A builder of small robots and handling machines needs an AC servo motor with a holding brake and an absolute encoder for its wrist and lifting axes. When power fails, the brake must hold the arm. At switch-on the machine must know its position without a homing run. The motor bolts to an existing arm, in air up to 40 °C with dust and splashing water. Its amplifier stands in a cabinet.

The builder is large, reopens the price every year and compares offers. This is a middle-priced product: cost counts, but a dropped arm costs more. The maker is a small-motor works. It winds coils with needle machines, whose needle needs a free lane of 1 mm, and it assembles by hand at benches.

| Need | Target or limit |
|---|---|
| Output | 50 W; 0.16 N m at 3000 rpm, 0.48 N m peak, 4500 rpm at most |
| Drive supply | amplifier of the 200 V class |
| Brake | holds 0.32 N m unpowered; released by 24 V, less 10% |
| Shaft play, brake on | 3 degrees at most |
| Position | 131,072 counts a turn; turns counted with power off |
| Shaft load | 88 N across at its end, 59 N along |
| Bearing life | 15,000 h at 3000 rpm under that load |
| Mounting face | 40 mm square; pilot 30 h7, 2.5 high; two 4.5 holes on a 46 circle, in opposite corners |
| Mounting screws | M4, driven from behind with a straight key |
| Shaft | 8 h6, plain, 25 mm out |
| Room behind the face | 125 long, 47 square; lead outlets up to 40 above the axis |
| Mass | 0.85 kg with leads |
| Protection | IP55, except at shaft and plugs |
| Leads | 0.2 m or longer; plugs of 4.14 pitch, 2 × 3 ways for power and brake, 3 × 3 for the encoder |
| Volume | 20,000 a year |

# The design

**What the loads ask**

The rated point is 0.16 N m × 314 rad/s = 50 W. The hardest load on the shaft is 88 N at its end, 25 mm ahead of the face. The brake must hold 0.32 N m with worn parts, and its coil must still release it at 21.6 V when hot.

**1. A square body with two scooped corners**

The mounting screws sit 23 mm from the axis, inside the outline of a 40 mm square body. A round body of 38.2 mm would clear their heads, but would leave no room for tie screws outside a 37 mm stator core. I keep the square and scoop two opposite corners along its length. The other two corners carry two M3 tie screws from the rear bracket to the flange.

The scoop's floor is at radius 19.4, and the frame's wall there is 19.4 − 18.5 = 0.9. A plain M4 head reaches in to 23 − 3.5 = 19.5, which that floor alone would clear by only 0.1. A knurled head is 7.22 across, and the 4.5 hole lets a screw sit 0.25 nearer the axis, so a head can reach in to 23 − 0.25 − 3.61 = 19.14. An 8 mm cutter therefore sinks a groove in each of the frame's scoops, with its floor at 19.1. The groove ends 17 behind the face. A 12 long screw has its head at 12 to 16 when the thread first bites, so the head runs in the groove from there on.

The groove thins the wall over the front of the core to 0.6. Even if that strip yields, at 170 MPa, it still clamps the core with 170 × 0.6 / 18.5 = 5.5 MPa, and a pin carries the torque when the hot frame lets go.

**2. Brake between the bearings, encoder last**

From the front come flange, stator, brake, rear bearing and encoder. A rear bearing directly behind the stator, about 35 mm from the front one, would carry 88 × 28.5 / 35 = 72 N. Behind the brake the span is 73 mm and the load is 34 N. The bracket also walls the brake's dust off from the encoder.

The front bearing, a 608, carries 88 × 101.5 / 73 = 122 N. It floats under a 25 N wave washer. The rear one, a 606, is clamped and takes the thrust, at most 59 + 25 = 84 N. It sits next to the code disc, so heat growth of the long shaft goes to the front and leaves the optical gap alone. Both inner rings are pressed on, so both bearings have C3 clearance.

In the 8 mm shaft at the front bearing, 88 × 28.5 = 2508 N mm gives 50 MPa. Even tripled by the notch at the collar that is 150 MPa, and C45 bears about 250 in rotating bending.

**3. Twelve slots, ten poles, a closed core**

Twelve slots with eight poles would cog 24 times a turn. Ten poles cog 60 times, and more weakly. A jointed core, wound while open, would hold more copper, but the works has needle winders. The core is therefore a closed ring with 1.5 mm mouths and a 1.1 mm lane between coils.

The core is 35 sheets of 0.5 mm, 17.5 long with a 24.2 bore. Rated torque needs a shear stress in the air gap of 0.16 / (2π × 0.01195² × 0.0175), about 10 kPa, which neodymium magnets give. Each tooth has 66 turns of 0.224 wire. I estimate 0.9 A at the rated point and 93 V for peak torque at 4500 rpm, well within the amplifier's class. At 5.8 ohms a phase the copper loses 3 × 0.9² × 5.8 = 14 W cold. The wire then carries 23 A/mm², so resin fills the spaces round the coils and leads the heat to the aluminium frame.

The magnets lie between ribs on a keyed sintered sleeve. At 4500 rpm each pulls outward with 0.00205 × 0.0105 × 471² = 4.8 N. Adhesive and a 0.2 mm aramid band hold them; alone, the band would bear only 1.7 MPa. The band is 23.6 across, which leaves 0.3 of air a side.

**4. A brake that springs apply on two faces**

Three springs of 20.7 N press an armature on a friction disc, and the disc on a fixed plate. The disc rubs on its rim alone, at a mean radius of 12.45. At a friction of 0.3 it holds 2 × 0.3 × 62 × 0.01245 = 0.46 N m. One face would give only 0.23 N m. A permanent-magnet brake would have less play, but releases only within a window of voltage.

The housing is itself the magnet body, of soft sintered steel. A separate magnet in an aluminium shell would be lighter, but the shell would take width from the poles and add a fit. The mass limit allows the steel.

Graded spacers set the gap to 0.1. The inner pole stands 0.03 back, so the armature lands on the outer pole alone and remanence can't hold it. The coil takes 24 / 92 = 0.26 A, or 6.3 W.

**5. Position by light, turns by magnet**

One count is 9.9 seconds of arc. A magnetic sensor alone would have to reach that beside the brake's stray field. A glass disc with an absolute code and 512 lines, each divided by 256, gives 131,072 counts. Whole turns need only a coarse signal, so a magnet on the shaft's end and a low-power sensor give it to a counter on the amplifier's battery. That counter, and the chip that divides the lines and answers the amplifier, aren't in the model yet and must be added to the encoder board. A ledge in the disc's hub seats on the shaft's end and fixes the 0.4 gap to the grating.

**6. Leads, earth and water**

The leads leave through three outlets on top, each with a rubber grommet. Resin anchors the power leads, and a ribbed jaw grips the encoder cable. Spigot joints take liquid sealant. The cover's gasket is squeezed from 2.0 to 1.6, a limit set by steel sleeves round the cover screws. Sealant would break the earth path, so a spring pin crosses each metal joint.

**Making it at 20,000 a year**

- Flange: die-cast A380, with pilot, spigot and bearing seat turned.
- Stator frame: sawn from a 6063 extrusion, which gives the scoops for nothing; then bored and milled, with the grooves for the screw heads.
- Laminations, armature, fixed plate and bearing retainer: stamped. The two brake plates are also ground flat.
- Brake housing, rear bracket, rotor sleeve and brake hub: sintered, with working seats and bores turned or ground.
- Shaft: turned C45, milled, with ground seats.
- Insulators, bobbin, outlets, cover and clamps: moulded PBT-GF30. The encoder base is PPS-GF40.
- Friction disc: hot-pressed phenolic compound, faced to thickness.
- Small pieces: tie screws headed and rolled, brake springs coiled, spacers and cover sleeves cut from tube, disc hub turned, gasket and grommets pressed in NBR, boards etched, labels die-cut.
- Bought: bearings, magnets, keys, circlips, most screws, optics, connectors and plugs.

**Assembly at the bench**

1. Line, wind and solder the core; fit it in the frame with the power outlet and leads; pot it.
2. Build and balance the rotor. Its 22 mm front bearing passes the 24.2 bore.
3. Pot the brake coil, stack the brake, select spacers and test it as a unit.
4. Join flange, stator, rotor and brake. Slide the hub into the disc with the coil switched on.
5. Press on the bracket with its bearing; fit tie screws and circlip.
6. Fit the encoder, centre its disc on the turning shaft, then close the cover.

The encoder can be reached by removing the cable clamp and two cover screws. The brake lies behind the encoder and a pressed bearing, so brake repair is factory work.

**Check against the brief**

- Output: to be tested. Peak torque is estimated to need 2.5 A. Heating at 40 °C is the main doubt, and the winding has no temperature sensor. Its temperature has to be worked out before release, with the hot copper's loss and the brake's 6.3 W, and the cabinet's overload trip set to suit. Above 130 °C, the limit of the class B slot liners, the core must be longer.
- Drive supply: to be tested; 93 V at most by estimate.
- Brake torque: to be tested. At the 0.15 wear limit the springs give 61 N, so 0.32 N m needs a friction of about 0.21.
- Brake release: to be tested. Hot and at 21.6 V I estimate 134 N of pull at the new gap, but only 62 N against 60 N at 0.2, which is almost no margin. A brake that drags burns its lining and may later drop the arm, so the wear limit is 0.15. Both estimates fit a pull that falls with the square of the gap plus 0.113, which gives 134 × (0.213 / 0.263)² = 88 N at 0.15. The springs press with 61 N there, or 67 N if they are 10% too strong. The limit leaves 0.05 of wear, half of what 0.2 would, and so fewer emergency stops before factory repair. How many has to be found by a wear test and given to the builder, since nothing in the motor shows the gap.
- Play: 1.9 degrees at nominal sizes, 1.15 at the hub and 0.73 at the spacers; to be tested at the limits of tolerance.
- Position: 512 × 256 gives the resolution, but it isn't shown until the missing chips are chosen; accuracy and turn counting to be tested.
- Shaft load: met, 150 MPa at the notch against about 250, and 84 N of thrust on the rear bearing, about a tenth of its static rating.
- Bearing life: estimated at 21,000 h for the rear bearing; to be tested.
- Mounting face and shaft: met as drawn, 40 square, pilot 30 h7 and 2.5 high, two 4.5 holes on a 46 circle; shaft 8 h6, plain, 25 out.
- Mounting screws: met, for screws up to 12 long. A knurled head clears the groove by 19.39 − 19.1 = 0.29, so a tapped hole in the arm may lie 0.25 too near the axis, which is as far as the flange's hole lets the screw go. The 0.04 left must cover the tolerances of hole and groove, still to be worked out. The screws are laid in from the side, since the wider cover lets the key past but not the head.
- Room: met. 109.9 long over the cover screws (limit 125), 42 square (47), 35.7 above the axis (40).
- Mass: 0.75 kg expected; to be weighed.
- IP55: to be tested. The shaft has no seal.
- Leads and plugs: met, about 0.26 m or longer against 0.2; 2 × 3 and 3 × 3 ways at 4.14 pitch.
- Price at this volume: not costed, which has to be done before an offer.

design.py (build123d, millimetres) builds the pieces and their assembly, and ends with product, the parts list, where each made piece names the folder of its shop programs. Its other words: bodies: what moves as one, the first standing still; joins: how the copies of a body hold; joints: a tree, each at 0 in the pose drawn; after: joints that move first; flexible: thin and springy; stops: copies that meet at the end of a range; springs: their two ends; cables: drawn only; order: each copy with the way it comes from, and how far; show: about six seconds of the product at work; stands: false if it is held, hung or bolted down; mounted: what a wall, door or bench holds; part_of: the larger machine; in_place: wound, tied or threaded where it sits; yearly: how many are made in a year; spec: the ratings, loads, sizes and flows of such a product; drives: what moves each axis; tools: tool points with their payload. Part 1 of 3:

FILE: design.py
"""AC servo motor, 50 W at 3000 rpm, with holding brake and absolute encoder, 40 mm flange.

Each piece is built with the motor's axis along its z, the outlets toward +y and the approval label toward -x.
A name that ends in _AT is a station: millimetres behind the mounting face.
"""
import math

from build123d import *


# ---- Outside
AXIS_HEIGHT = 21
BODY_HALF = 20
BODY_CORNER = 2
SCOOP_ROOT = 19.4  # radius of the scoops' floor
HEAD_GROOVE_ROOT, HEAD_GROOVE_R, HEAD_GROOVE_END_AT = 19.1, 4, 17  # in the frame's scoops: room for a knurled M4 head, on mounting screws up to 12 long
SCOOP_R = 8.6
SCOOP_ANGLE = 45
SCOOP_LIP = 0.6
FRAME_AT = 5
HOUSING_AT = 35
BRACKET_AT = 69
COVER_END_AT = 108.3
END_AT = 109.5  # the hood stands a little behind the cover
TIE_OFFSET = 15.6
TIE_SCREWS = [(-TIE_OFFSET, TIE_OFFSET), (TIE_OFFSET, -TIE_OFFSET)]
TIE_L, TIE_THREAD_L, TIE_SHANK, TIE_HEAD_D, TIE_HEAD_H, TIE_KEY, TIE_SOCKET = 77, 10, 2.68, 5, 2.6, 2.5, 1.5
TIE_COUNTERBORE, TIE_SUNK = 5.4, 2.8  # the gasket passes the heads unbroken
DOWEL_D, DOWEL_L, DOWEL_WALL, DOWEL_DEPTH = 2, 6, 0.4, 3.5  # ISO 8752: one across each joint of the housing clocks it and carries the earth over
DOWEL_PLACE = (11.5, -17.2)
COVER_SCREW_Y = 10
COVER_SCREWS = [(-TIE_OFFSET, COVER_SCREW_Y), (TIE_OFFSET, -COVER_SCREW_Y)]
M2, M2_5, M3 = 2, 2.5, 3
M2_CLEAR, M3_CLEAR = 2.4, 3.4
TAPPING, TAPPING_PITCH, TAPPING_PILOT, TAPPING_CLEAR = 2.2, 0.98, 1.75, 2.5  # PT K22, for plastics
SHORT_TAPPING_L, LONG_TAPPING_L = 6, 10
LEAD_IN = 0.3
PUNCH_LAND = 0.15  # a sintered chamfer ends in this flat
SPIGOT_PLAY, BOND_PLAY = 0.04, 0.02  # on the diameter; retaining compound fills the second
MOULD_DRAFT = 1
SLIGHT_DRAFT = 0.6
CAST_DRAFT = 1.5
CORE_DRAFT = 6
ROOT_R = 0.3

# ---- Flange: the usual 40 mm servo face, pilot 30 h7, two M4 screws on a 46 circle
PILOT_D, PILOT_H = 30, 2.5
MOUNT_CIRCLE, MOUNT_HOLE = 46, 4.5
SHAFT_HOLE = 8.6
FRONT_SPIGOT_H = 1.5
FLANGE_GROOVE = (13.2, 16.4, 3.6)  # inner radius, outer radius, depth
FRONT_BEARING = (8, 22, 7, 12.5, 13, 3.97, 7)  # 608: bore, outside, width, inner ring, shields' bore, ball, balls
REAR_BEARING = (6, 17, 6, 9, 9.5, 3.5, 6)  # 606: takes the thrust, for 21,000 h at rated speed and loads
BEARING_PLAY, FRONT_TIGHT, REAR_TIGHT = 0.01, 0.009, 0.008  # H7 and m5: the tight seats need bearings of clearance class C3
WAVE_OD, WAVE_ID, WAVE_T, WAVE_H = 21.6, 17.8, 0.3, 1.35  # 2.06 high when free, so it pushes with 25 N

# ---- Stator: 12 slots, 66 turns of 0.224 wire a tooth (43% copper beside the needle's lane), four coils a phase in star
SLOTS = 12
SLOT_PITCH = 360 / SLOTS
FIRST_SLOT = SLOT_PITCH / 2
CORE_AT = 10
LAMINATION_T, LAMINATIONS = 0.5, 35  # the stack is gauged to length, with a sheet less where the strip runs thick
CORE_L = LAMINATION_T * LAMINATIONS
CORE_END_AT = CORE_AT + CORE_L
CORE_SEAT, CORE_TIGHT, CORE_BORE = 37, 0.04, 24.2
CORE_PIN, CORE_PIN_L, CORE_PIN_ANGLE = 1.5, 16, 330  # carries the torque when the hot frame lets go of the core
FRONT_SEAT = 36.2  # its step stops the core
TOOTH_W, TIP_W, TIP_BACK, SLOT_FLOOR, SLOT_CORNER = 2.8, 4.8, 12.9, 16.5, 0.25
WELD_NOTCH, WELD_SEAMS = 0.5, 4
LINER_T, LINER_BEND = 0.15, 0.1
NEEDLE_LANE = 1.1  # stays free between neighbouring coils, and is then filled with resin
INSULATOR_T, INSULATOR_H, INSULATOR_OD = 0.8, 3.3, 36
END_TURN, COIL_WIRE, WRAP_L = 2, 0.25, 0.8
COIL_PIN, COIL_PIN_L, COIL_PIN_R, COIL_PIN_SUNK, PIN_HOLE = 0.4, 4, 17.25, 1.5, 0.5  # square pins, whose corners cut into round holes
PIN_NOTCH_W, PIN_SEAT_H = 2, 2.1  # room for the wire's wrap under the star board
COIL_PIN_AT = CORE_END_AT + PIN_SEAT_H - COIL_PIN_SUNK
STAR_AT = CORE_END_AT + INSULATOR_H
STAR_T, STAR_OD, STAR_ID, STAR_HOLE = 0.8, 36.6, 25.4, 0.7
PHASE_LAND_Y, PHASE_LAND, LAND_SOLDER = 14.4, (1.8, 2.3), 0.1
RESIN_AT, RESIN_HUMP_AT, RESIN_HUMP_X = 33.2, 34.4, (-9, 7.4)  # the hump covers the leads and their joints

# ---- Earth: a tag under its own screw, in a pocket of the frame
EARTH_PLACE, EARTH_AT, EARTH_POCKET, EARTH_POCKET_ANGLE, EARTH_SCREW_L, EARTH_DEPTH = (-11.3, 16.9), 32.5, 4.8, -15, 6, 6
EARTH_WASHER, EARTH_WASHER_TEETH = (2.2, 4.5, 0.3), 9  # DIN 6798 A
TAG_RING, TAG_HOLE, TAG_T, TAG_L, TAG_W, TAG_EYE, TAG_ANGLE = 4.2, 2.2, 0.3, 7.3, 2.2, 1, 5
TAG_AT = EARTH_AT + EARTH_WASHER[2]

# ---- Power outlet and its dovetail in the frame
NOTCH_AT, NOTCH_HALF, NOTCH_DEPTH, NOTCH_ANGLE, NOTCH_R = 28, 8.3, 4.3, 25, 1.25
FOOT_PLAY, FOOT_WALL, RAIL_H, RAIL_END_AT = 0.1, 1.3, 2.5, 32.3
PLINTH_AT, PLINTH_W, PLINTH_H = 24.3, 21.6, 2.2
POWER_AT, POWER_L, POWER_W, POWER_TOP = 29.6, 9.2, 18.2, 35.7
OUTLET_WALL = 1.6
POWER_WIRE_D, POWER_PITCH = 1.8, 3.4
POWER_WIRES_X = [(k - 1.5) * POWER_PITCH for k in range(4)]
POWER_GROMMET_H, POWER_GROMMET_HOLE = 4, 1.5
POWER_GROMMET_Y = POWER_TOP - OUTLET_WALL - POWER_GROMMET_H
WIRE_AT = STAR_AT + STAR_T + LAND_SOLDER + POWER_WIRE_D / 2
WIRE_BEND_Y, WIRE_BEND_R = 17.8, 6
GROMMET_TIGHT = 0.2  # a side

# ---- Rotor: 10 poles, which against 12 slots cog by 0.002 N m; 5.8 kg mm2 with brake hub and discs
SHAFT_D, SHAFT_OUT = 8, 25  # 8 h6
POLES = 10
KEY_ANGLE = 30
SLEEVE_AT, SLEEVE_L, SLEEVE_OD, SLEEVE_BORE = 7.75, 25, 18.8, 9
SHOULDER_D, RIB_W, RIB_H = 22.8, 0.75, 0.6  # the magnets lie between the ribs and against the shoulder
BALANCE_GROOVE = (7.4, 1.4, 0.7)  # radius, width, depth: one in each end takes the balancing putty
COLLAR_D, WAIST_D, NECK_D, CENTRE_HOLE = 10.5, 8.8, 7.6, 2
MAGNET_OD, MAGNET_ARC, MAGNET_L, BAND_T, GLUE_LINE = 23.2, 31, 22, 0.2, 0.02
SLEEVE_KEY = (3, 22, 1.8, 1.4)  # DIN 6885: width, length, depth in the shaft, depth in the hub
HUB_KEY = (2, 6, 1.2, 1)  # DIN 6885
CIRCLIP = (5.7, 0.8, 0.7, 2.7, 1.3, 1.5)  # DIN 471 6 x 0.7: groove, its width, thickness, lug, back, gap
HUB_CIRCLIP = (7.6, 0.9, 0.8, 3.2, 1.5, 1.8)  # DIN 471 8 x 0.8
SHAFT_END_AT, FLAT_DEPTH, FLAT_L = 87, 0.4, 3.5

# ---- Brake: 62 N of springs on two faces give 0.46 N m at a friction of 0.3, of which 0.32 is rated; 1270 turns of 0.15 wire, 92 ohms, release it
REAR_SPIGOT_H, REAR_SPIGOT_ID = 1.5, 33
SPIGOT_CUT_Y, SPIGOT_STUB = 13, 0.1  # the spigot is cut away over the leads and the earth screw
HOUSING_BORE, CAVITY_D = 10.2, 36
POCKET_AT, POLE_AT, POCKET_ID, POCKET_OD = 40, 58, 19, 27
POLE_RELIEF = 0.03  # within 0.005: the inner pole stands back, so that remanence can't hold the armature once the coil is off
BOBBIN_T, BOBBIN_FRONT, BOBBIN_PLAY, BOBBIN_L, BOBBIN_CORE = 0.8, 2, 0.1, 17.6, 20.9
BRAKE_COIL_OD, BRAKE_COIL_WIRE, TAPE_T = 26.2, 0.17, 0.1
BRAKE_COIL_L = BOBBIN_L - BOBBIN_FRONT - BOBBIN_T
LUG_W, LUG_Y, START_SLOT = 5.2, 14, 0.7  # the lug clocks the bobbin and carries its pins
BRAKE_PIN_X, BRAKE_PIN_Y = 1.4, 11.8
BRAKE_PIN_AT = POCKET_AT + BOBBIN_FRONT / 2
BRAKE_CIRCLE_R, SPACER_ANGLE, SPRING_ANGLE, BRAKE_POSTS = 15.8, 0, 60, 3
SPRING_HOLE, SPRING_DEPTH = 3.4, 9
SPRING_OD, SPRING_WIRE, SPRING_COILS, SPRING_FREE = 3.1, 0.6, 10, 11.55
BRAKE_GAP = 0.1  # set by graded spacers; it may wear to 0.15
PLATE_OD, ARMATURE_T, ARMATURE_BORE, FIXED_T, FIXED_BORE = 35.4, 2.5, 10.4, 1.8, 21
DISC_OD, DISC_T, DISC_PLAY, LINING_ID, DISC_RELIEF = 27, 3, 0.1, 22.8, 0.2  # it rubs on its rim alone
SPACER_OD, SPACER_ID, NOTCH_PLAY = 4, 2.2, 0.2
HUB_AF, HUB_CORNER, HUB_L, HUB_BORE, HUB_AT, HUB_SEAT_L = 14, 2, 7, 8, 61, 9
ARMATURE_AT = POLE_AT + BRAKE_GAP
DISC_AT = ARMATURE_AT + ARMATURE_T
FIXED_AT = DISC_AT + DISC_T
SPRING_FITTED = SPRING_DEPTH + BRAKE_GAP
BRAKE_SCREW_L, BRAKE_THREAD_DEPTH = 12, 5.4

# ---- Brake outlet
CLAMP_AT, SPLIT_AT, BRAKE_OUTLET_END, BRAKE_OUTLET_SLOPE = 38.4, 44, 51, 1.9
BRAKE_OUTLET_W, BRAKE_OUTLET_H, BRAKE_OUTLET_LEAN, OUTLET_EDGE = 21.6, 8, 0.4, 0.6
CLAMP_SCREW_X, CLAMP_SCREW_H, CLAMP_PILOT_DEPTH = 6.6, 4.6, 5
TONGUE_X, TONGUE_T, TONGUE_SCREW_AT, TONGUE_SCREW_X = (3.3, 9), 2.2, 40.8, 5.8
TONGUE_THREAD_DEPTH, COUNTERSINK, HEAD_SUNK = 5, 4.5, 0.01
HOLLOW_W, HOLLOW_L, HOLLOW_H = 5, 3.4, 2.4  # cored from below
CHAMBER_W, CHAMBER_L, CHAMBER_H = 4.6, 6.6, 6.8
WIRE_SLOT_W, WIRE_SLOT_L = 3.8, 5.2
BRAKE_WIRE_D, BRAKE_WIRE_PITCH = 1.4, 2
BRAKE_GROMMET_H, BRAKE_GROMMET_HOLE = 5.8, 1.2
BRAKE_WIRE_HOLE, BRAKE_WIRE_HOLE_AT = 5.2, 42.8  # the leads are soldered to the pins through it
LEAD_GROOVE_W, LEAD_GROOVE_R = 5.6, 16.5  # lets the bobbin's lug and pins into the pocket

# ---- Rear bracket
BRACKET_T, BRACKET_INSET, BRACKET_SPIGOT_H, BRACKET_RECESS_D = 11.5, 0.6, 1.6, 28
REAR_BEARING_AT, BRACKET_HOLE = 73.5, 14.4
CIRCLIP_AT = REAR_BEARING_AT + REAR_BEARING[2]
PAD_D, PAD_H = 26, 1
COVER_THREAD_DEPTH = 9
SMALL_CIRCLE_R, SMALL_SCREWS, RETAINER_ANGLE, BASE_SCREW_ANGLE = 10.5, 3, 30, 90
RETAINER_OD, RETAINER_T, BEARING_PROUD = 27, 1.9, 0.2  # the retainer bears on the outer ring alone
GASKET_AT = BRACKET_AT + BRACKET_T
GASKET_T, GASKET_CHAMFER, GASKET_SQUEEZE, GASKET_INSET, GASKET_W = 2, 0.15, 0.4, 0.6, 1.6

# ---- Encoder
BASE_AT = GASKET_AT + PAD_H
BASE_OD, BASE_ID, BASE_FLOOR, BASE_HOLE, BASE_LIP = 29.6, 26.4, 1.8, 13, 0.8
BOSS_R, BOSS_D, BOSS_COUNT, BOSS_PILOT_DEPTH = 15.3, 4.7, 3, 7
BASE_PEG, BASE_PEG_L, PEG_PLAY = 2, 1.5, 0.05  # clocks the base on the bracket
POST_D, BOARD_PEG, POST_ANGLES = 2.8, 1.5, (180, 300)  # two pegs locate the board, and with it the grating
KEY_WINDOW, TAB_WINDOW, OPTICS_ANGLE = 4, 8.4, 270
LAMP_AT = BASE_AT + BASE_FLOOR
LAMP_T, LAMP_OD, LAMP_ID, LAMP_TAB_W, LAMP_TAB_END = 0.8, 25.6, 13, 7.6, 17.2
BOARD_HOLE = 2.2
TRACK_R = 9.3  # 512 lines
LED_SIZE, LENS_D, LENS_H = (5, 5, 3.2), 4, 1  # a point source behind a collimating lens: the lines' shadows blur by 0.02
HEADER_R, HEADER_PITCH, HEADER_PIN, HEADER_HOLE, HEADER_OUT, HEADER_TAIL = 15.3, 2, 0.5, 0.8, 5, 2.8
HEADER_WAYS = 3  # the lamp's two leads and earth
PIN_SOCKET_H, PIN_SOCKET_DEEP, PIN_SOCKET_SLOT = 4.3, 4, 0.75
CODE_AT, CODE_OD, CODE_T, CODE_SEAT, OPTICAL_GAP = 89, 24, 1, 9, 0.4
CODE_FLOAT = 0.1  # a side: room to centre the disc's track on the turning shaft
DISC_HUB_AT, LEDGE_D = 80.8, 4.2  # the hub's ledge seats on the shaft's end, which fixes the optical gap
NOSE_D, NOSE_L, DISC_HUB_D, DISC_HUB_BORE = 8.4, 1.7, 12, 6.03
SET_SCREW_AT, SET_SCREW_L = 85.3, 3
TURN_MAGNET = (6, 2)
GRATING_T = 0.3
DETECTOR = (6, 5, 1.9)
GRATING_AT = CODE_AT + CODE_T + OPTICAL_GAP
BOARD_AT = GRATING_AT + GRATING_T + DETECTOR[2]
BOARD_T, BOARD_OD, BOARD_NOTCH_R, BOARD_SCOOP_R = 1.2, 35, 3.7, 11
TURN_SENSOR = (3.9, 4.9, 1.75)
SOCKET, SOCKET_Y, SOCKET_PITCH, SOCKET_WAYS = (10.75, 4.25, 4.05), 5, 1.25, 6
BOARD_PLUG, SOCKET_FLOOR, LATCH_W = (8.75, 2.6, 5.7), 1, 3

# ---- Encoder cover
COVER_L, HOOD_L = COVER_END_AT - BRACKET_AT, END_AT - BRACKET_AT
COVER_GROW, COVER_LIP, COVER_EDGE = 1, 1.5, 1.2
COVER_WALL, SKIRT_INSET = 2.3, 0.35
RECESS_W, RECESS_DEPTH = 7.2, 2.3
COLUMN_D, COLUMN_HOLE = 6.2, 4.7
COVER_SEAT_AT = COVER_END_AT - RECESS_DEPTH
LIMITER_OD, LIMITER_ID = 4, 3.2
WASHER = (3.2, 6, 0.5)  # ISO 7092 M3
LOCK_WASHER = (3.1, 5.6, 1)  # DIN 7980 M3
HOOD_AT, HOOD_SLOPE, HOOD_W, HOOD_LEAN, HOOD_ROOT, HOOD_TOP, HOOD_EDGE = 90.6, 3.8, 22.4, 0.5, 19, 28.7, 1.1
HOOD_REAR_EDGE = 0.5
CABLE_AT, CABLE_D = 101.7, 6.8
BUSH_W, BUSH_H, BUSH_Y = 9.8, 3, 21.7
BUSH_FREE_H, BUSH_WAIST = 3.4, 6.2
JAW_W, JAW_H, JAW_Y, JAW_L, JAW_BITE, JAW_RIB = 8.8, 3, 25.7, 3.6, 0.9, 0.9  # two ribs bite into the cable's jacket
LID_W, LID_H, LID_Y, LID_DEPTH, LID_T, LID_PLAY = 19.2, 7.1, 23.75, 3.2, 1.7, 0.1
LID_AT = END_AT - LID_DEPTH
LID_SCREW_X, LID_PILOT_DEPTH, NOSE_CORE = 7.2, 12.3, (3.6, 2.6)

# ---- Labels, leads and plugs
LABEL_AT, LABEL_L, LABEL_W, LABEL_T, LABEL_Y = 5.7, 38.5, 13.3, 0.1, 10.3
LABEL_TURNS = (0, 180)
SLEEVE_D = 6.8
BUNDLE_D, STRAP_W, STRAP_T, STRAP_HEAD = 8.6, 1.8, 0.7, (3.4, 3.2, 2.4)
PLUG_PITCH, PLUG_COLUMNS, POWER_ROWS, ENCODER_ROWS = 4.14, 3, 2, 3  # Mini Universal Mate-N-Lok
PLUG_BODY_L, PLUG_SILO_L, PLUG_SILO, PLUG_WALL = 12.5, 11.2, 3.4, 0.75
POWER_PLUG_AT, ENCODER_PLUG_AT = (56, 82), (56, 50)

UP = (Align.CENTER, Align.CENTER, Align.MIN)
DOWN = (Align.CENTER, Align.CENTER, Align.MAX)


def tan(degrees):
    return math.tan(math.radians(degrees))


def polar(radius, degrees):
    return radius * math.cos(math.radians(degrees)), radius * math.sin(math.radians(degrees))


def spaced(count, first):
    return [first + k * 360 / count for k in range(count)]


def level(y):
    """The plane at height y, facing up; its x is the piece's z and its y the piece's x."""
    return Plane((0, y, 0), x_dir=(0, 0, 1), z_dir=(0, 1, 0))


def body_outline(grow=0, lip=SCOOP_LIP):
    """The motor's section, offset by grow: a square with two round corners and two scoops."""
    with BuildSketch(mode=Mode.PRIVATE) as outline:
        side = 2 * (BODY_HALF + grow)
        RectangleRounded(side, side, max(BODY_CORNER + grow, 0.8))
        with PolarLocations(SCOOP_ROOT + SCOOP_R, 2, SCOOP_ANGLE):
            Circle(SCOOP_R - grow, mode=Mode.SUBTRACT)
        fillet([v for v in outline.vertices() if v.X * v.Y > 0], lip)
    return outline.sketch.face()


def turned(points):
    """Half section through the axis, from (radius, z) corners."""
    return Face(Wire.make_polygon([(r, 0, z) for r, z in points]))


def tube(outside, inside, length):
    with BuildPart() as part:
        Cylinder(outside / 2, length, align=UP)
        Cylinder(inside / 2, length, align=UP, mode=Mode.SUBTRACT)
    return part.part


def keyway(bore, key):
    """A hub's keyway, toward +x."""
    width, _, _, depth = key
    return Pos((bore / 2 + depth) / 2, 0) * Face.make_rect(bore / 2 + depth, width)


def s_bend(start, end_at, radius):
    """A lead that rises from start = (x, y, station) and steps over to another station in two arcs: its three points, each with its direction."""
    x, y, at = start
    step = (end_at - at) / 2
    rise = math.sqrt(radius ** 2 - (radius - abs(step)) ** 2)
    up, slant = Vector(0, 1, 0), Vector(0, radius - abs(step), math.copysign(rise, step)) / radius
    return [(Vector(x, y + k * rise, at + k * step), way) for k, way in enumerate((up, slant, up))]


def lead_bed(way, d):
    """The room that a lead takes in the resin, along points that each have a direction."""
    legs = [Edge.make_line(a, b) if (b - a).normalized().dot(u) > 0.9999 else Edge.make_tangent_arc(a, u, b) for (a, u), (b, _) in zip(way, way[1:])]
    return Solid.sweep(Face(Wire.make_circle(d / 2, Plane(way[0][0], z_dir=way[0][1]))), Wire(legs))


# ======== Flange and stator
def flange_bore():
    seat, top = (FRONT_BEARING[1] + BEARING_PLAY) / 2, FRAME_AT + FRONT_SPIGOT_H
    return [(SHAFT_HOLE / 2 + LEAD_IN, -PILOT_H), (SHAFT_HOLE / 2, LEAD_IN - PILOT_H), (SHAFT_HOLE / 2, -WAVE_H),
            (seat, -WAVE_H), (seat, top - LEAD_IN), (seat + LEAD_IN, top)]


def flange_groove():
    """Cored ring between bearing boss and spigot, which evens the wall."""
    inner, outer, depth = FLANGE_GROOVE
    top, lean = FRAME_AT + FRONT_SPIGOT_H, depth * tan(CORE_DRAFT)
    with BuildSketch(Plane.XZ, mode=Mode.PRIVATE) as groove:
        Polygon((inner - tan(CORE_DRAFT), top + 1), (inner + lean, top - depth), (outer - lean, top - depth), (outer + tan(CORE_DRAFT), top + 1), align=None)
        fillet(groove.vertices().group_by(Axis.Y)[0], 0.8)
    return groove.sketch


def make_flange():
    top, spigot = FRAME_AT + FRONT_SPIGOT_H, (FRONT_SEAT - SPIGOT_PLAY) / 2
    with BuildPart() as flange:
        with BuildSketch(Plane.XY.offset(FRAME_AT)):
            RectangleRounded(2 * BODY_HALF, 2 * BODY_HALF, BODY_CORNER)
        extrude(amount=-FRAME_AT, taper=CAST_DRAFT)
        revolve(turned([(0, -PILOT_H), (PILOT_D / 2 - LEAD_IN, -PILOT_H), (PILOT_D / 2, LEAD_IN - PILOT_H), (PILOT_D / 2, 1),
                        (spigot, 1), (spigot, top - LEAD_IN), (spigot - LEAD_IN, top), (0, top)]), Axis.Z)
        revolve(turned([(0, -PILOT_H), *flange_bore(), (0, top)]), Axis.Z, mode=Mode.SUBTRACT)
        revolve(flange_groove(), Axis.Z, mode=Mode.SUBTRACT)
        with PolarLocations(MOUNT_CIRCLE / 2, 2, SCOOP_ANGLE):
            Hole(MOUNT_HOLE / 2)
        with Locations(*TIE_SCREWS):
            Hole(M3 / 2)
        with Locations((*DOWEL_PLACE, FRAME_AT)):
            Hole(DOWEL_D / 2, DOWEL_DEPTH)
    return flange.part


def make_dowel_pin():
    with BuildPart() as pin:
        Cylinder(DOWEL_D / 2, DOWEL_L)
        chamfer(pin.edges().filter_by(GeomType.CIRCLE), 0.2)
        Hole(DOWEL_D / 2 - DOWEL_WALL)
        Box(0.24, DOWEL_D, DOWEL_L, align=(Align.CENTER, Align.MAX, Align.CENTER), mode=Mode.SUBTRACT)
    return pin.part


def frame_bore():
    length, step = HOUSING_AT - FRAME_AT, CORE_AT - FRAME_AT
    return [(FRONT_SEAT / 2 + LEAD_IN, 0), (FRONT_SEAT / 2, LEAD_IN), (FRONT_SEAT / 2, step), (CORE_SEAT / 2, step),
            (CORE_SEAT / 2, length - LEAD_IN), (CORE_SEAT / 2 + LEAD_IN, length)]


def pin_groove():
    """Half in the core and half in the frame."""
    return Pos(polar(CORE_SEAT / 2, CORE_PIN_ANGLE)) * Face(Wire.make_circle((CORE_PIN + SPIGOT_PLAY) / 2))


def dovetail(half, depth, top=0):
    """From top above the frame's top to depth below it; half is its half width where it meets that face."""
    side = [(half + depth * tan(NOTCH_ANGLE), -depth), (half - top * tan(NOTCH_ANGLE), top)]
    return Face(Wire.make_polygon(side + [(-x, y) for x, y in side[::-1]]))


def make_stator_frame():
    length = HOUSING_AT - FRAME_AT
    with BuildPart() as frame:
        extrude(body_outline(), length)
        revolve(turned([(0, 0), *frame_bore(), (0, length)]), Axis.Z, mode=Mode.SUBTRACT)
        extrude(pin_groove(), length, mode=Mode.SUBTRACT)
        with PolarLocations(HEAD_GROOVE_ROOT + HEAD_GROOVE_R, 2, SCOOP_ANGLE):  # for the mounting screws' heads
            Cylinder(HEAD_GROOVE_R, HEAD_GROOVE_END_AT - FRAME_AT, align=UP, mode=Mode.SUBTRACT)
        with Locations(*TIE_SCREWS):
            Hole(M3_CLEAR / 2)
        with BuildSketch(Plane.XY.offset(length)) as notch:  # for the power outlet
            with Locations((0, BODY_HALF)):
                add(dovetail(NOTCH_HALF, NOTCH_DEPTH, 1))
            fillet(notch.vertices().group_by(Axis.Y)[0], NOTCH_R)
        extrude(amount=NOTCH_AT - HOUSING_AT, mode=Mode.SUBTRACT)
        with BuildSketch(Plane.XY.offset(length)), Locations(Location(EARTH_PLACE, EARTH_POCKET_ANGLE)):
            SlotCenterPoint((EARTH_POCKET / 2, 0), (0, 0), EARTH_POCKET)
        extrude(amount=EARTH_AT - HOUSING_AT, mode=Mode.SUBTRACT)
        with Locations((*EARTH_PLACE, EARTH_AT - FRAME_AT)):
            Cylinder(M2 / 2, EARTH_DEPTH, align=DOWN, mode=Mode.SUBTRACT)
        with Locations((*DOWEL_PLACE, 0), (*DOWEL_PLACE, length)):
            Hole(DOWEL_D / 2, DOWEL_DEPTH)
    return frame.part


def coil_reach(radial):
    """From a tooth's middle to the needle's lane."""
    return radial * tan(FIRST_SLOT) - NEEDLE_LANE / 2 / math.cos(math.radians(FIRST_SLOT))


def slot_corners(tip=TIP_W / 2):
    """A slot about the +x axis, between two teeth: its corners from one side of the mouth round to the other."""
    def beside(radial, lateral):
        return Vector(radial, -lateral).rotate(Axis.Z, FIRST_SLOT)
    half = [beside(CORE_BORE / 2 - 1, tip), beside(TIP_BACK, tip), beside(TIP_BACK, TOOTH_W / 2), beside(SLOT_FLOOR, TOOTH_W / 2)]
    apex = SLOT_FLOOR / math.cos(math.radians(FIRST_SLOT))
    return [(p.X, p.Y) for p in half] + [(apex, 0)] + [(p.X, -p.Y) for p in half[::-1]]


def slot_outline():
    with BuildSketch(mode=Mode.PRIVATE) as slot:
        Polygon(*slot_corners()[::-1], align=None)
        fillet([v for v in slot.vertices() if abs(v.Y) > 1.5], SLOT_CORNER)
    return slot.sketch.face()


def make_lamination():
    with BuildPart() as lamination:
        with BuildSketch():
            Circle((CORE_SEAT + CORE_TIGHT) / 2)
            Circle(CORE_BORE / 2, mode=Mode.SUBTRACT)
            with PolarLocations(0, SLOTS, FIRST_SLOT):
                add(slot_outline(), mode=Mode.SUBTRACT)
            with PolarLocations((CORE_SEAT + CORE_TIGHT) / 2, WELD_SEAMS):  # the stack is welded in these
                Circle(WELD_NOTCH, mode=Mode.SUBTRACT)
            add(pin_groove(), mode=Mode.SUBTRACT)
        extrude(amount=LAMINATION_T)
    return lamination.part


def make_core_pin():
    with BuildPart() as pin:
        Cylinder(CORE_PIN / 2, CORE_PIN_L, align=UP)
        chamfer(pin.edges().filter_by(GeomType.CIRCLE), 0.15)
    return pin.part


def make_slot_liner():
    """Its lips reach past the teeth's tips, up to the needle's lane."""
    corners = slot_corners(coil_reach(TIP_BACK))[1:-1]
    with BuildPart() as liner:
        with BuildSketch():
            with BuildLine():
                outside = FilletPolyline(*corners, radius=LINER_BEND + LINER_T)
                offset(outside, LINER_T, side=Side.RIGHT)
            make_face()
        extrude(amount=CORE_L + 2 * INSULATOR_T)
    return liner.part


def make_end_insulator():
    """Lies on an end of the core: a saddle on each tooth, between an inner flange and an outer one with a seat for the coil's pin."""
    with BuildPart() as insulator:
        with BuildSketch():
            Circle(INSULATOR_OD / 2)
            Circle(CORE_BORE / 2, mode=Mode.SUBTRACT)
            with PolarLocations(0, SLOTS, FIRST_SLOT):
                add(slot_outline(), mode=Mode.SUBTRACT)
        extrude(amount=INSULATOR_T)
        with BuildSketch(Plane.XY.offset(INSULATOR_T)):
            Circle(INSULATOR_OD / 2)
            RegularPolygon(SLOT_FLOOR, SLOTS, major_radius=False, rotation=FIRST_SLOT, mode=Mode.SUBTRACT)
            with PolarLocations(TIP_BACK - 1, SLOTS):
                Rectangle(2, TIP_W)
            Circle(CORE_BORE / 2, mode=Mode.SUBTRACT)
        extrude(amount=INSULATOR_H - INSULATOR_T)
        with Locations((0, 0, PIN_SEAT_H)), PolarLocations(COIL_PIN_R, SLOTS):
            Box(3, PIN_NOTCH_W, INSULATOR_H, align=UP, mode=Mode.SUBTRACT)
            Cylinder(PIN_HOLE / 2, COIL_PIN_SUNK, align=DOWN, mode=Mode.SUBTRACT)
    return insulator.part


def make_coil_pin():
    with BuildPart() as pin:
        Box(COIL_PIN, COIL_PIN, COIL_PIN_L, align=UP)
    return pin.part


def wire_wrap(wire):
    """A winding's end, wrapped round its pin."""
    with BuildPart(mode=Mode.PRIVATE) as wrap:
        Cylinder(PIN_HOLE / 2 + wire, WRAP_L)
        Box(COIL_PIN, COIL_PIN, WRAP_L, mode=Mode.SUBTRACT)
    return wrap.part


def make_stator_coil():
    """Round the tooth on the +x axis, z = 0 at the core's front. Two neighbours are wound from one wire, which starts on the pin of one and ends on the other's."""
    window = (TOOTH_W + 2 * LINER_T, CORE_L + 2 * INSULATOR_T)
    with BuildPart() as coil:
        for radial in (TIP_BACK + LINER_T, SLOT_FLOOR - LINER_T):
            with BuildSketch(Plane.YZ.offset(radial)), Locations((0, CORE_L / 2)):
                RectangleRounded(2 * coil_reach(radial), window[1] + 2 * END_TURN, END_TURN)
        loft(ruled=True)
        with Locations((TIP_BACK, 0, CORE_L / 2)):
            Box(SLOT_FLOOR, *window, mode=Mode.SUBTRACT)
        with Locations((COIL_PIN_R, 0, CORE_L + PIN_SEAT_H + WRAP_L / 2)):
            add(wire_wrap(COIL_WIRE))
            with Locations((-PIN_HOLE / 2, 0)):
                Box(1, COIL_WIRE, COIL_WIRE, align=(Align.MAX, Align.CENTER, Align.CENTER))
    return coil.part


def make_star_board():
    with BuildPart() as board:
        with BuildSketch():
            Circle(STAR_OD / 2)
            Circle(STAR_ID / 2, mode=Mode.SUBTRACT)
            with PolarLocations(COIL_PIN_R, SLOTS):
                Circle(STAR_HOLE / 2, mode=Mode.SUBTRACT)
        extrude(amount=STAR_T)
    return board.part


def make_earth_washer():
    inside, outside, thickness = EARTH_WASHER
    with BuildPart() as washer:
        with BuildSketch():
            Circle(outside / 2)
            Circle(inside / 2, mode=Mode.SUBTRACT)
            with PolarLocations(outside / 2, EARTH_WASHER_TEETH):
                Rectangle(1.2, 0.4, mode=Mode.SUBTRACT)
        extrude(amount=thickness)
    return washer.part


def make_earth_tag():
    eye = TAG_L - TAG_W / 2
    with BuildPart() as tag:
        with BuildSketch():
            Circle(TAG_RING / 2)
            SlotCenterPoint((eye / 2, 0), (eye, 0), TAG_W)
            Circle(TAG_HOLE / 2, mode=Mode.SUBTRACT)
            with Locations((eye, 0)):
                Circle(TAG_EYE / 2, mode=Mode.SUBTRACT)
        extrude(amount=TAG_T)
    return tag.part


def power_way(k):
    """From the earth tag's eye (k = 0) or a land of the star board to the grommet."""
    x, up = POWER_WIRES_X[k], Vector(0, 1, 0)
    end = PHASE_LAND_Y if k else EARTH_PLACE[1]
    return [(Vector(x, end, WIRE_AT), up), *s_bend((x, WIRE_BEND_Y, WIRE_AT), POWER_AT, WIRE_BEND_R), (Vector(x, POWER_GROMMET_Y, POWER_AT), up)]


def make_encapsulation():
    """Cast in the frame, round a mandrel: it fills the slots, covers the end turns and the star board, and anchors the leads in the outlet; z is the station."""
    coil, insulator, pin = make_stator_coil(), make_end_insulator(), make_coil_pin()
    outlet, chamber = (Pos(0, BODY_HALF, POWER_AT) * shape for shape in (make_power_outlet(), power_chamber()))
    inside = NOTCH_HALF - FOOT_PLAY - FOOT_WALL
    with BuildPart() as resin:
        add(chamber)
        split(bisect_by=level(POWER_GROMMET_Y), keep=Keep.BOTTOM)
        with BuildSketch(Plane.XY.offset(NOTCH_AT)):  # between the outlet's rails
            Rectangle(2 * inside, BODY_HALF, align=(Align.CENTER, Align.MIN))
            Circle(INSULATOR_OD / 2, mode=Mode.SUBTRACT)
        extrude(amount=RESIN_HUMP_AT - NOTCH_AT)
        with BuildSketch(Plane.XY.offset(RESIN_AT)):
            with Locations((RESIN_HUMP_X[0], 0)):
                Rectangle(RESIN_HUMP_X[1] - RESIN_HUMP_X[0], BODY_HALF, align=Align.MIN)
            Circle(CORE_SEAT / 2, mode=Mode.INTERSECT)
        extrude(amount=RESIN_HUMP_AT - RESIN_AT)
        for at, end, d in ((CORE_AT - INSULATOR_H, CORE_AT - INSULATOR_T, INSULATOR_OD), (CORE_END_AT + INSULATOR_T, RESIN_AT, CORE_SEAT)):
            with Locations((0, 0, at)):
                Cylinder(d / 2, end - at, align=UP)
        with BuildSketch(Plane.XY.offset(CORE_AT - INSULATOR_T)):  # the needle's lanes and the slots' mouths
            with PolarLocations(TIP_BACK, SLOTS, FIRST_SLOT):
                Rectangle(TIP_BACK, NEEDLE_LANE)
            RegularPolygon(TIP_BACK, SLOTS, major_radius=False, rotation=FIRST_SLOT)
            RegularPolygon(SLOT_FLOOR - LINER_T, SLOTS, major_radius=False, rotation=FIRST_SLOT, mode=Mode.INTERSECT)
            with PolarLocations(TIP_BACK - 1, SLOTS):
                Rectangle(3, TIP_W, mode=Mode.SUBTRACT)
        extrude(amount=CORE_L + 2 * INSULATOR_T)
        Hole(CORE_BORE / 2)
        add([Pos(Z=CORE_AT) * Rot(0, 180, 0) * insulator, Pos(Z=CORE_END_AT) * insulator, outlet], mode=Mode.SUBTRACT)
        with Locations((0, 0, STAR_AT)):
            add(tube(STAR_OD, STAR_ID, STAR_T), mode=Mode.SUBTRACT)
        with Locations((0, 0, CORE_AT)), PolarLocations(0, SLOTS):
            add(coil, mode=Mode.SUBTRACT)
        with Locations((0, 0, COIL_PIN_AT)), PolarLocations(COIL_PIN_R, SLOTS):
            add(pin, mode=Mode.SUBTRACT)
            Cylinder(PIN_HOLE / 2, COIL_PIN_SUNK, align=UP, mode=Mode.SUBTRACT)
        with Locations((*EARTH_PLACE, EARTH_AT)):  # a plug keeps the earth screw open
            Cylinder(EARTH_POCKET / 2, HOUSING_AT - EARTH_AT, align=UP, mode=Mode.SUBTRACT)
        with BuildSketch(Plane.XY.offset(TAG_AT)), Locations(Location(EARTH_PLACE, TAG_ANGLE)):
            SlotOverall(2 * TAG_L, TAG_W)
        extrude(amount=TAG_T, mode=Mode.SUBTRACT)
        add([lead_bed(power_way(k), POWER_WIRE_D) for k in range(len(POWER_WIRES_X))], mode=Mode.SUBTRACT)
    return resin.part


def power_chamber():
    """The room in the power outlet; z = 0 at the wires, y = 0 on the frame's top."""
    with BuildPart(mode=Mode.PRIVATE) as chamber:
        with BuildSketch(level(0)):
            RectangleRounded(POWER_L - 2 * OUTLET_WALL + 0.4, 2 * (NOTCH_HALF - FOOT_PLAY - FOOT_WALL), 0.8)
        extrude(amount=POWER_TOP - BODY_HALF - OUTLET_WALL, taper=SLIGHT_DRAFT)
        fillet(chamber.faces().sort_by(Axis.Y)[-1].edges(), ROOT_R)
        with BuildSketch(level(0)):  # the wires lean back through this bay
            with Locations(((HOUSING_AT - FOOT_WALL - POWER_AT) / 2, 0)):
                RectangleRounded(HOUSING_AT - FOOT_WALL - POWER_AT, 2 * POWER_WIRES_X[-1] + POWER_WIRE_D + 0.6, 0.5)
        extrude(amount=PLINTH_H - 0.9)
    return chamber.part


def make_power_outlet():
    rear, neck = HOUSING_AT - POWER_AT, NOTCH_HALF - FOOT_PLAY
    front = NOTCH_AT + FOOT_PLAY - POWER_AT
    chamber = power_chamber()
    with BuildPart() as outlet:
        with BuildSketch(level(0)), Locations(((PLINTH_AT + HOUSING_AT) / 2 - POWER_AT, 0)):
            RectangleRounded(HOUSING_AT - PLINTH_AT, PLINTH_W, OUTLET_EDGE)
        extrude(amount=PLINTH_H)
        with BuildSketch(level(PLINTH_H)):
            RectangleRounded(POWER_L + 0.2, POWER_W, 1)
        extrude(amount=POWER_TOP - BODY_HALF - PLINTH_H, taper=SLIGHT_DRAFT)
        fillet(outlet.faces().sort_by(Axis.Y)[-1].edges(), OUTLET_EDGE)
        for height, end in ((RAIL_H, RAIL_END_AT - POWER_AT), (FOOT_WALL, rear)):  # two rails slide into the frame; they are lower over the earth tag
            with BuildSketch(Plane.XY.offset(front)):
                add(dovetail(neck, height))
                Rectangle(2 * (neck - FOOT_WALL), 2 * RAIL_H, mode=Mode.SUBTRACT)
            extrude(amount=end - front)
        extrude(Pos(Z=rear - FOOT_WALL) * dovetail(neck, FOOT_WALL), FOOT_WALL, dir=(0, 0, 1))  # closes the notch behind the wires
        add(chamber, mode=Mode.SUBTRACT)
        with BuildSketch(level(POWER_TOP - BODY_HALF)), Locations(*[(0, x) for x in POWER_WIRES_X]):
            Circle(POWER_WIRE_D / 2 + 0.1)
        extrude(amount=-OUTLET_WALL, mode=Mode.SUBTRACT)
    return outlet.part


def make_power_grommet():
    shrink = 2 * (POWER_GROMMET_Y - BODY_HALF) * tan(SLIGHT_DRAFT) - 2 * GROMMET_TIGHT
    with BuildPart() as grommet:
        with BuildSketch():
            RectangleRounded(POWER_L - 2 * OUTLET_WALL + 0.4 - shrink, 2 * (NOTCH_HALF - FOOT_PLAY - FOOT_WALL) - shrink, 0.8)
        extrude(amount=POWER_GROMMET_H, taper=SLIGHT_DRAFT)
        fillet(grommet.faces().sort_by(Axis.Z)[-1].edges(), ROOT_R)
        with Locations(*[(0, x) for x in POWER_WIRES_X]):
            Hole(POWER_GROMMET_HOLE / 2)
    return grommet.part


# ======== Rotor
def shaft_steps():
    """Diameter and end station of each step, from the output end."""
    return [(SHAFT_D, -WAVE_H), (FRONT_BEARING[0] + FRONT_TIGHT, FRONT_BEARING[2]), (COLLAR_D, SLEEVE_AT),
            (SLEEVE_BORE - BOND_PLAY, SLEEVE_AT + SLEEVE_L), (WAIST_D, HUB_AT), (HUB_BORE - BOND_PLAY, HUB_AT + HUB_SEAT_L),
            (NECK_D, REAR_BEARING_AT), (REAR_BEARING[0] + REAR_TIGHT, SHAFT_END_AT)]


def shaft_profile():
    """(radius, station) corners; the seats of sleeve and hub end in a ramp."""
    steps, end = shaft_steps(), 0.5
    points = [(SHAFT_D / 2 - end, -SHAFT_OUT), (SHAFT_D / 2, end - SHAFT_OUT)]
    for (d, at), (after, _) in zip(steps, steps[1:]):
        points += [(d / 2, at), (after / 2, at + (0.8 if after in (WAIST_D, NECK_D) else 0))]
    last = steps[-1][0] / 2
    return points + [(last, SHAFT_END_AT - LEAD_IN), (last - LEAD_IN, SHAFT_END_AT)]


SHAFT_KEYS = [(SLEEVE_KEY, SLEEVE_BORE, SLEEVE_AT + SLEEVE_L / 2), (HUB_KEY, HUB_BORE, HUB_AT + HUB_L / 2)]
SHAFT_GROOVES = [(CIRCLIP, CIRCLIP_AT), (HUB_CIRCLIP, HUB_AT + HUB_L)]


def make_shaft():
    with BuildPart() as shaft:
        centre = CENTRE_HOLE / 2 / tan(30)
        revolve(turned([(0, centre - SHAFT_OUT), (CENTRE_HOLE / 2, -SHAFT_OUT), *shaft_profile(), (CENTRE_HOLE / 2, SHAFT_END_AT), (0, SHAFT_END_AT - centre)]), Axis.Z)
        for (groove, width, *_), at in SHAFT_GROOVES:
            with BuildSketch(Plane.XY.offset(at)):
                Circle(groove)
                Circle(groove / 2, mode=Mode.SUBTRACT)
            extrude(amount=width, mode=Mode.SUBTRACT)
        for (width, length, depth, _), seat, at in SHAFT_KEYS:
            with BuildSketch(Plane.YZ.offset(seat / 2 - depth)), Locations((0, at)):
                SlotOverall(length, width, rotation=90)
            extrude(amount=2 * depth, mode=Mode.SUBTRACT)
        with Locations((REAR_BEARING[0] / 2 - FLAT_DEPTH, 0, SHAFT_END_AT)):
            Box(1, REAR_BEARING[0], FLAT_L, align=(Align.MIN, Align.CENTER, Align.MAX), mode=Mode.SUBTRACT)
    return shaft.part


def sleeve_plan():
    """The seat of the magnets, with a rib between each two."""
    with BuildSketch(mode=Mode.PRIVATE) as plan:
        Circle(SLEEVE_OD / 2)
        with PolarLocations(SLEEVE_OD / 2, POLES, 180 / POLES):
            RectangleRounded(2 * RIB_H, RIB_W, 0.2)
    return plan.sketch.face()


def make_rotor_sleeve():
    inner, outer = SLEEVE_BORE / 2, SHOULDER_D / 2
    radius, width, depth = BALANCE_GROOVE
    lean = depth * tan(2 * CORE_DRAFT)
    with BuildPart() as sleeve:
        extrude(sleeve_plan(), MAGNET_L)
        revolve(turned([(0, MAGNET_L), (outer, MAGNET_L), (outer, SLEEVE_L - LEAD_IN), (outer - PUNCH_LAND, SLEEVE_L - LEAD_IN),
                        (outer - PUNCH_LAND - LEAD_IN, SLEEVE_L), (0, SLEEVE_L)]), Axis.Z)
        bore = [(0, 0), (inner + LEAD_IN, 0), (inner, LEAD_IN)]
        revolve(turned(bore + [(r, SLEEVE_L - z) for r, z in bore[::-1]]), Axis.Z, mode=Mode.SUBTRACT)
        for end, floor in ((0, depth), (SLEEVE_L, SLEEVE_L - depth)):
            revolve(turned([(radius - width / 2, end), (radius + width / 2, end), (radius + width / 2 - lean, floor), (radius - width / 2 + lean, floor)]), Axis.Z, mode=Mode.SUBTRACT)
        extrude(keyway(SLEEVE_BORE, SLEEVE_KEY), SLEEVE_L, mode=Mode.SUBTRACT)
    return sleeve.part


def make_rotor_magnet():
    with BuildPart() as magnet:
        with BuildSketch():
            Circle(MAGNET_OD / 2)
            Circle(SLEEVE_OD / 2 + GLUE_LINE, mode=Mode.SUBTRACT)
            Polygon((0, 0), polar(MAGNET_OD, -MAGNET_ARC / 2), polar(MAGNET_OD, MAGNET_ARC / 2), align=None, mode=Mode.INTERSECT)
        extrude(amount=MAGNET_L)
    return magnet.part


def make_magnet_band():
    return tube(MAGNET_OD + 2 * BAND_T, MAGNET_OD, MAGNET_L)


def make_key(key):
    width, length = key[:2]
    with BuildPart() as part:
        with BuildSketch():
            SlotOverall(length, width)
        extrude(amount=width)
        chamfer(part.edges().group_by(Axis.Z)[0] + part.edges().group_by(Axis.Z)[-1], 0.2)
    return part.part


def make_circlip(size):
    groove, _, thickness, lug, back, gap = size
    inner, lug_w, eye = groove / 2, 2.4, 1.2
    across = (gap + lug_w) / 2
    with BuildPart() as circlip:
        with BuildSketch() as flat:
            with Locations((0, 0.2 * back)):  # it thins toward its lugs
                Circle(inner + 0.8 * back)
            with Locations((0, -0.6 * inner)), GridLocations(2 * across, 0, 2, 1):
                Rectangle(lug_w, inner + lug, align=(Align.CENTER, Align.MAX))
            Circle(inner + lug, mode=Mode.INTERSECT)
            Circle(inner, mode=Mode.SUBTRACT)
            Rectangle(gap, inner + 2 * lug, align=(Align.CENTER, Align.MAX), mode=Mode.SUBTRACT)
            fillet(flat.vertices(), 0.2)
            with Locations((0, -math.sqrt((inner + lug - eye) ** 2 - across ** 2))), GridLocations(2 * across, 0, 2, 1):
                Circle(eye / 2, mode=Mode.SUBTRACT)
        extrude(amount=thickness)
    return circlip.part


def ball_path(bearing):
    return (bearing[0] + bearing[1]) / 4


def make_inner_ring(bearing):
    """With the balls that run on it."""
    bore, _, width, outside, _, ball, balls = bearing
    with BuildPart() as ring:
        revolve(turned([(bore / 2 + LEAD_IN, 0), (outside / 2, 0), (outside / 2, width), (bore / 2 + LEAD_IN, width), (bore / 2, width - LEAD_IN), (bore / 2, LEAD_IN)]), Axis.Z)
        with Locations((0, 0, width / 2)), PolarLocations(ball_path(bearing), balls, 10):
            Sphere(ball / 2)
    return ring.part


def make_outer_ring(bearing):
    """With its raceway and both shields."""
    _, outside, width, _, shields, ball, _ = bearing
    with BuildPart() as ring:
        Cylinder(outside / 2, width, align=UP)
        chamfer(ring.edges().filter_by(GeomType.CIRCLE), LEAD_IN)
        Hole(shields / 2)
        with Locations((0, 0, width / 2)):
            Cylinder(ball_path(bearing) + ball / 4, ball + 1, mode=Mode.SUBTRACT)
            Torus(ball_path(bearing), ball / 2 + 0.03, mode=Mode.SUBTRACT)
    return ring.part


def make_wave_washer():
    wave = (WAVE_H - WAVE_T) / 2
    rims = [Edge.make_spline([(*polar(d / 2, a), wave + wave * math.cos(math.radians(3 * a))) for a in range(0, 360, 10)], periodic=True) for d in (WAVE_ID, WAVE_OD)]
    with BuildPart() as washer:
        extrude(Face.make_surface_from_curves(*rims), amount=WAVE_T, dir=(0, 0, 1))
    return washer.part


# ======== Brake
def coil_pocket():
    with BuildSketch(mode=Mode.PRIVATE) as pocket:
        Circle(POCKET_OD / 2)
        Rectangle(LEAD_GROOVE_W, 2 * LEAD_GROOVE_R, align=(Align.CENTER, Align.MIN))
        Circle(LEAD_GROOVE_R, mode=Mode.INTERSECT)
        Circle(POCKET_ID / 2, mode=Mode.SUBTRACT)
    return pocket.sketch.face()


def lead_hole():
    """Down from the housing's top into the groove, over the bobbin's pins; z is the station."""
    return Solid.make_cylinder(BRAKE_WIRE_HOLE / 2, BODY_HALF - LUG_Y, Plane((0, LUG_Y, BRAKE_WIRE_HOLE_AT), z_dir=(0, 1, 0)))


def make_brake_housing():
    """Housing and magnet body in one: the coil lies in a ring pocket between the inner and the outer pole."""
    length, pole, floor = BRACKET_AT - HOUSING_AT, POLE_AT - HOUSING_AT, POCKET_AT - HOUSING_AT
    spigot = (CORE_SEAT - SPIGOT_PLAY) / 2
    with BuildPart() as housing:
        extrude(body_outline(), length)
        revolve(turned([(0, -REAR_SPIGOT_H), (spigot - LEAD_IN, -REAR_SPIGOT_H), (spigot, LEAD_IN - REAR_SPIGOT_H), (spigot, 0), (0, 0)]), Axis.Z)
        revolve(turned([(0, -REAR_SPIGOT_H), (REAR_SPIGOT_ID / 2, -REAR_SPIGOT_H), (REAR_SPIGOT_ID / 2, 0), (HOUSING_BORE / 2, 0), (HOUSING_BORE / 2, pole),
                        (CAVITY_D / 2, pole), (CAVITY_D / 2, length - LEAD_IN), (CAVITY_D / 2 + LEAD_IN, length), (0, length)]), Axis.Z, mode=Mode.SUBTRACT)
        with Locations((0, SPIGOT_CUT_Y, -SPIGOT_STUB)):
            Box(CORE_SEAT, BODY_HALF, REAR_SPIGOT_H, align=(Align.CENTER, Align.MIN, Align.MAX), mode=Mode.SUBTRACT)
        extrude(Pos(Z=floor) * coil_pocket(), pole - floor, dir=(0, 0, 1), mode=Mode.SUBTRACT)
        add(Pos(Z=-HOUSING_AT) * lead_hole(), mode=Mode.SUBTRACT)
        with Locations(*TIE_SCREWS):
            Hole(M3_CLEAR / 2)
        with Locations((0, 0, pole)):
            Cylinder(POCKET_OD / 2, POLE_RELIEF, align=DOWN, mode=Mode.SUBTRACT)
            with PolarLocations(BRAKE_CIRCLE_R, BRAKE_POSTS, SPRING_ANGLE):
                Cylinder(SPRING_HOLE / 2, SPRING_DEPTH, align=DOWN, mode=Mode.SUBTRACT)
            with PolarLocations(BRAKE_CIRCLE_R, BRAKE_POSTS, SPACER_ANGLE):
                Cylinder(M2 / 2, BRAKE_THREAD_DEPTH, align=DOWN, mode=Mode.SUBTRACT)
        with Locations((*DOWEL_PLACE, 0), (*DOWEL_PLACE, length)):
            Hole(DOWEL_D / 2, DOWEL_DEPTH)
        with Locations(level(BODY_HALF)), Locations(*[(TONGUE_SCREW_AT - HOUSING_AT, side * TONGUE_SCREW_X) for side in (-1, 1)]):
            Cylinder(M2 / 2, TONGUE_THREAD_DEPTH, align=DOWN, mode=Mode.SUBTRACT)
    return housing.part

def make_brake_bobbin():
    """Its thick front flange has a lug with two pin holes, and a slot that leads the start of the winding past the layers."""
    inner, outer = (POCKET_ID + BOBBIN_PLAY) / 2, (POCKET_OD - 2 * BOBBIN_PLAY) / 2
    core, lean = BOBBIN_CORE / 2, BOBBIN_L / 2 * tan(SLIGHT_DRAFT)
    with BuildPart() as bobbin:
        revolve(turned([(inner + lean, 0), (outer, 0), (outer, BOBBIN_FRONT), (core, BOBBIN_FRONT), (core, BOBBIN_L - BOBBIN_T), (outer, BOBBIN_L - BOBBIN_T),
                        (outer, BOBBIN_L), (inner + lean, BOBBIN_L), (inner, BOBBIN_L / 2)]), Axis.Z)
        fillet([e for e in bobbin.edges().filter_by(GeomType.CIRCLE) if abs(e.radius - core) < 0.01], ROOT_R)
        with Locations((0, LUG_Y, 0)):
            Box(LUG_W, LUG_Y - BRAKE_PIN_Y, BOBBIN_FRONT, align=(Align.CENTER, Align.MAX, Align.MIN))
        with Locations((0, core, BOBBIN_FRONT - START_SLOT)):
            Box(START_SLOT, LUG_Y, 2 * START_SLOT, align=(Align.CENTER, Align.MIN, Align.MIN), mode=Mode.SUBTRACT)
        with Locations(level(BRAKE_PIN_Y)), Locations(*[(BOBBIN_FRONT / 2, side * BRAKE_PIN_X) for side in (-1, 1)]):
            Cylinder(PIN_HOLE / 2, COIL_PIN_L, align=UP, mode=Mode.SUBTRACT)
    return bobbin.part


def make_brake_coil():
    """Its start runs out through the bobbin's slot, its finish along the lug; each ends on a pin."""
    y, z, wire = LUG_Y + WRAP_L / 2, -BOBBIN_FRONT / 2, BRAKE_COIL_WIRE
    core, slot, reach = BOBBIN_CORE / 2 + 2 * ROOT_R, wire - START_SLOT, PIN_HOLE / 2 + wire / 2
    start = [(0, core, ROOT_R), (0, core, slot), (0, y, slot), (reach - BRAKE_PIN_X, y, z)]
    finish = [(BRAKE_PIN_X, BRAKE_PIN_Y, wire), (BRAKE_PIN_X, y, wire), (BRAKE_PIN_X, y, z + reach)]
    with BuildPart() as coil:
        Cylinder(BRAKE_COIL_OD / 2, BRAKE_COIL_L, align=UP)
        Hole(BOBBIN_CORE / 2)
        fillet(coil.edges().filter_by(GeomType.CIRCLE), ROOT_R)
        for way in (start, finish):
            with BuildLine() as end:
                FilletPolyline(*way, radius=wire)
            with BuildSketch(Plane(way[0], z_dir=Vector(way[1]) - Vector(way[0]))):
                Circle(wire / 2)
            sweep(path=end.wire())
        with Locations(level(y)), Locations(*[(z, side * BRAKE_PIN_X) for side in (-1, 1)]):
            add(wire_wrap(wire))
    return coil.part


def make_coil_tape():
    return tube(BRAKE_COIL_OD + 2 * TAPE_T, BRAKE_COIL_OD, BRAKE_COIL_L - ROOT_R)


def brake_way(side):
    """From a pin of the bobbin, in one arc, to the grommet."""
    start, end, up = Vector(side * BRAKE_PIN_X, LUG_Y + BRAKE_WIRE_D, BRAKE_PIN_AT + PIN_HOLE), Vector(side * BRAKE_WIRE_PITCH / 2, BODY_HALF, SPLIT_AT), Vector(0, 1, 0)
    return [(start, -Edge.make_tangent_arc(end, -up, start).tangent_at(1)), (end, up)]


def make_brake_potting():
    """Fills the pocket round the taped coil, the groove and the leads' hole; z is the station."""
    pin, coil = make_coil_pin(), make_brake_coil()
    with BuildPart() as resin:
        extrude(Pos(Z=POCKET_AT) * coil_pocket(), BOBBIN_L, dir=(0, 0, 1))
        add(lead_hole())
        with Locations((0, 0, POCKET_AT)):
            Cylinder(BRAKE_COIL_OD / 2 + TAPE_T, BOBBIN_L, align=UP, mode=Mode.SUBTRACT)
            add([make_brake_bobbin(), Pos(Z=BOBBIN_FRONT) * coil], mode=Mode.SUBTRACT)
        with Locations(level(BRAKE_PIN_Y)), Locations(*[(BRAKE_PIN_AT, side * BRAKE_PIN_X) for side in (-1, 1)]):
            add(pin, mode=Mode.SUBTRACT)
            Cylinder(PIN_HOLE / 2, LUG_Y - BRAKE_PIN_Y, align=UP, mode=Mode.SUBTRACT)
        add([lead_bed(brake_way(side), BRAKE_WIRE_D) for side in (-1, 1)], mode=Mode.SUBTRACT)
    return resin.part


def make_brake_spring():
    return tube(SPRING_OD, SPRING_OD - 2 * SPRING_WIRE, SPRING_FITTED)


def brake_plate(bore, notch, thickness):
    """A ring with a notch in its rim at each spacer."""
    with BuildPart() as plate:
        with BuildSketch():
            Circle(PLATE_OD / 2)
            with PolarLocations(BRAKE_CIRCLE_R + notch, BRAKE_POSTS, SPACER_ANGLE):
                SlotCenterToCenter(2 * notch, notch, mode=Mode.SUBTRACT)
            Circle(bore / 2, mode=Mode.SUBTRACT)
        extrude(amount=thickness)
    return plate.part


def make_armature():
    return brake_plate(ARMATURE_BORE, SPACER_OD + NOTCH_PLAY, ARMATURE_T)


def make_fixed_plate():
    return brake_plate(FIXED_BORE, SPACER_ID, FIXED_T)


def make_friction_disc():
    """Of a phenolic friction compound, with a friction of 0.3 or more on steel."""
    with BuildPart() as disc:
        face = [(0, DISC_RELIEF), (LINING_ID / 2 - DISC_RELIEF, DISC_RELIEF), (LINING_ID / 2, 0), (DISC_OD / 2, 0)]
        revolve(turned(face + [(r, DISC_T - z) for r, z in face[::-1]]), Axis.Z)
        with BuildSketch():
            RectangleRounded(HUB_AF + DISC_PLAY, HUB_AF + DISC_PLAY, HUB_CORNER, rotation=45)
        extrude(amount=DISC_T, mode=Mode.SUBTRACT)
    return disc.part


def make_brake_hub():
    inner, land = HUB_BORE / 2, PUNCH_LAND
    with BuildPart() as hub:
        with BuildSketch(Plane.XY.offset(LEAD_IN)):
            RectangleRounded(HUB_AF, HUB_AF, HUB_CORNER, rotation=45)
        extrude(amount=HUB_L - LEAD_IN)
        with BuildSketch(Plane.XY.offset(LEAD_IN)):  # leads it into the disc
            RectangleRounded(HUB_AF - 2 * land, HUB_AF - 2 * land, HUB_CORNER - land, rotation=45)
        extrude(amount=-LEAD_IN, taper=45)
        revolve(turned([(0, 0), (inner + LEAD_IN, 0), (inner, LEAD_IN), (inner, HUB_L), (0, HUB_L)]), Axis.Z, mode=Mode.SUBTRACT)
        extrude(keyway(HUB_BORE, HUB_KEY), HUB_L, mode=Mode.SUBTRACT)
    return hub.part


def make_brake_spacer():
    return tube(SPACER_OD, SPACER_ID, FIXED_AT - POLE_AT)


def brake_outlet_shell():
    """Both halves of the brake outlet as one; z = 0 at the split, y = 0 on the housing's top."""
    front, rear = CLAMP_AT - SPLIT_AT, BRAKE_OUTLET_END - SPLIT_AT
    with BuildPart(mode=Mode.PRIVATE) as shell:
        for y, back, lean in ((0, rear, 0), (BRAKE_OUTLET_H, rear - BRAKE_OUTLET_SLOPE, BRAKE_OUTLET_LEAN)):
            half, taper = BRAKE_OUTLET_W / 2 - lean, -front * tan(MOULD_DRAFT)
            with BuildSketch(level(y)):
                Polygon((front, taper - half), (0, -half), (back, -half), (back, half), (0, half), (front, half - taper), align=None)
        loft(ruled=True)
        fillet([e for e in shell.edges() if e.center().Y > 0.1 and abs(e.center().Z) > 0.1], OUTLET_EDGE)
        with BuildSketch(level(0)):
            RectangleRounded(CHAMBER_L, CHAMBER_W, 0.5)
        extrude(amount=CHAMBER_H, taper=MOULD_DRAFT, mode=Mode.SUBTRACT)
        with BuildSketch(level(CHAMBER_H)):
            RectangleRounded(WIRE_SLOT_L, WIRE_SLOT_W, 0.8)
        extrude(amount=BRAKE_OUTLET_H, mode=Mode.SUBTRACT)
    return shell.part
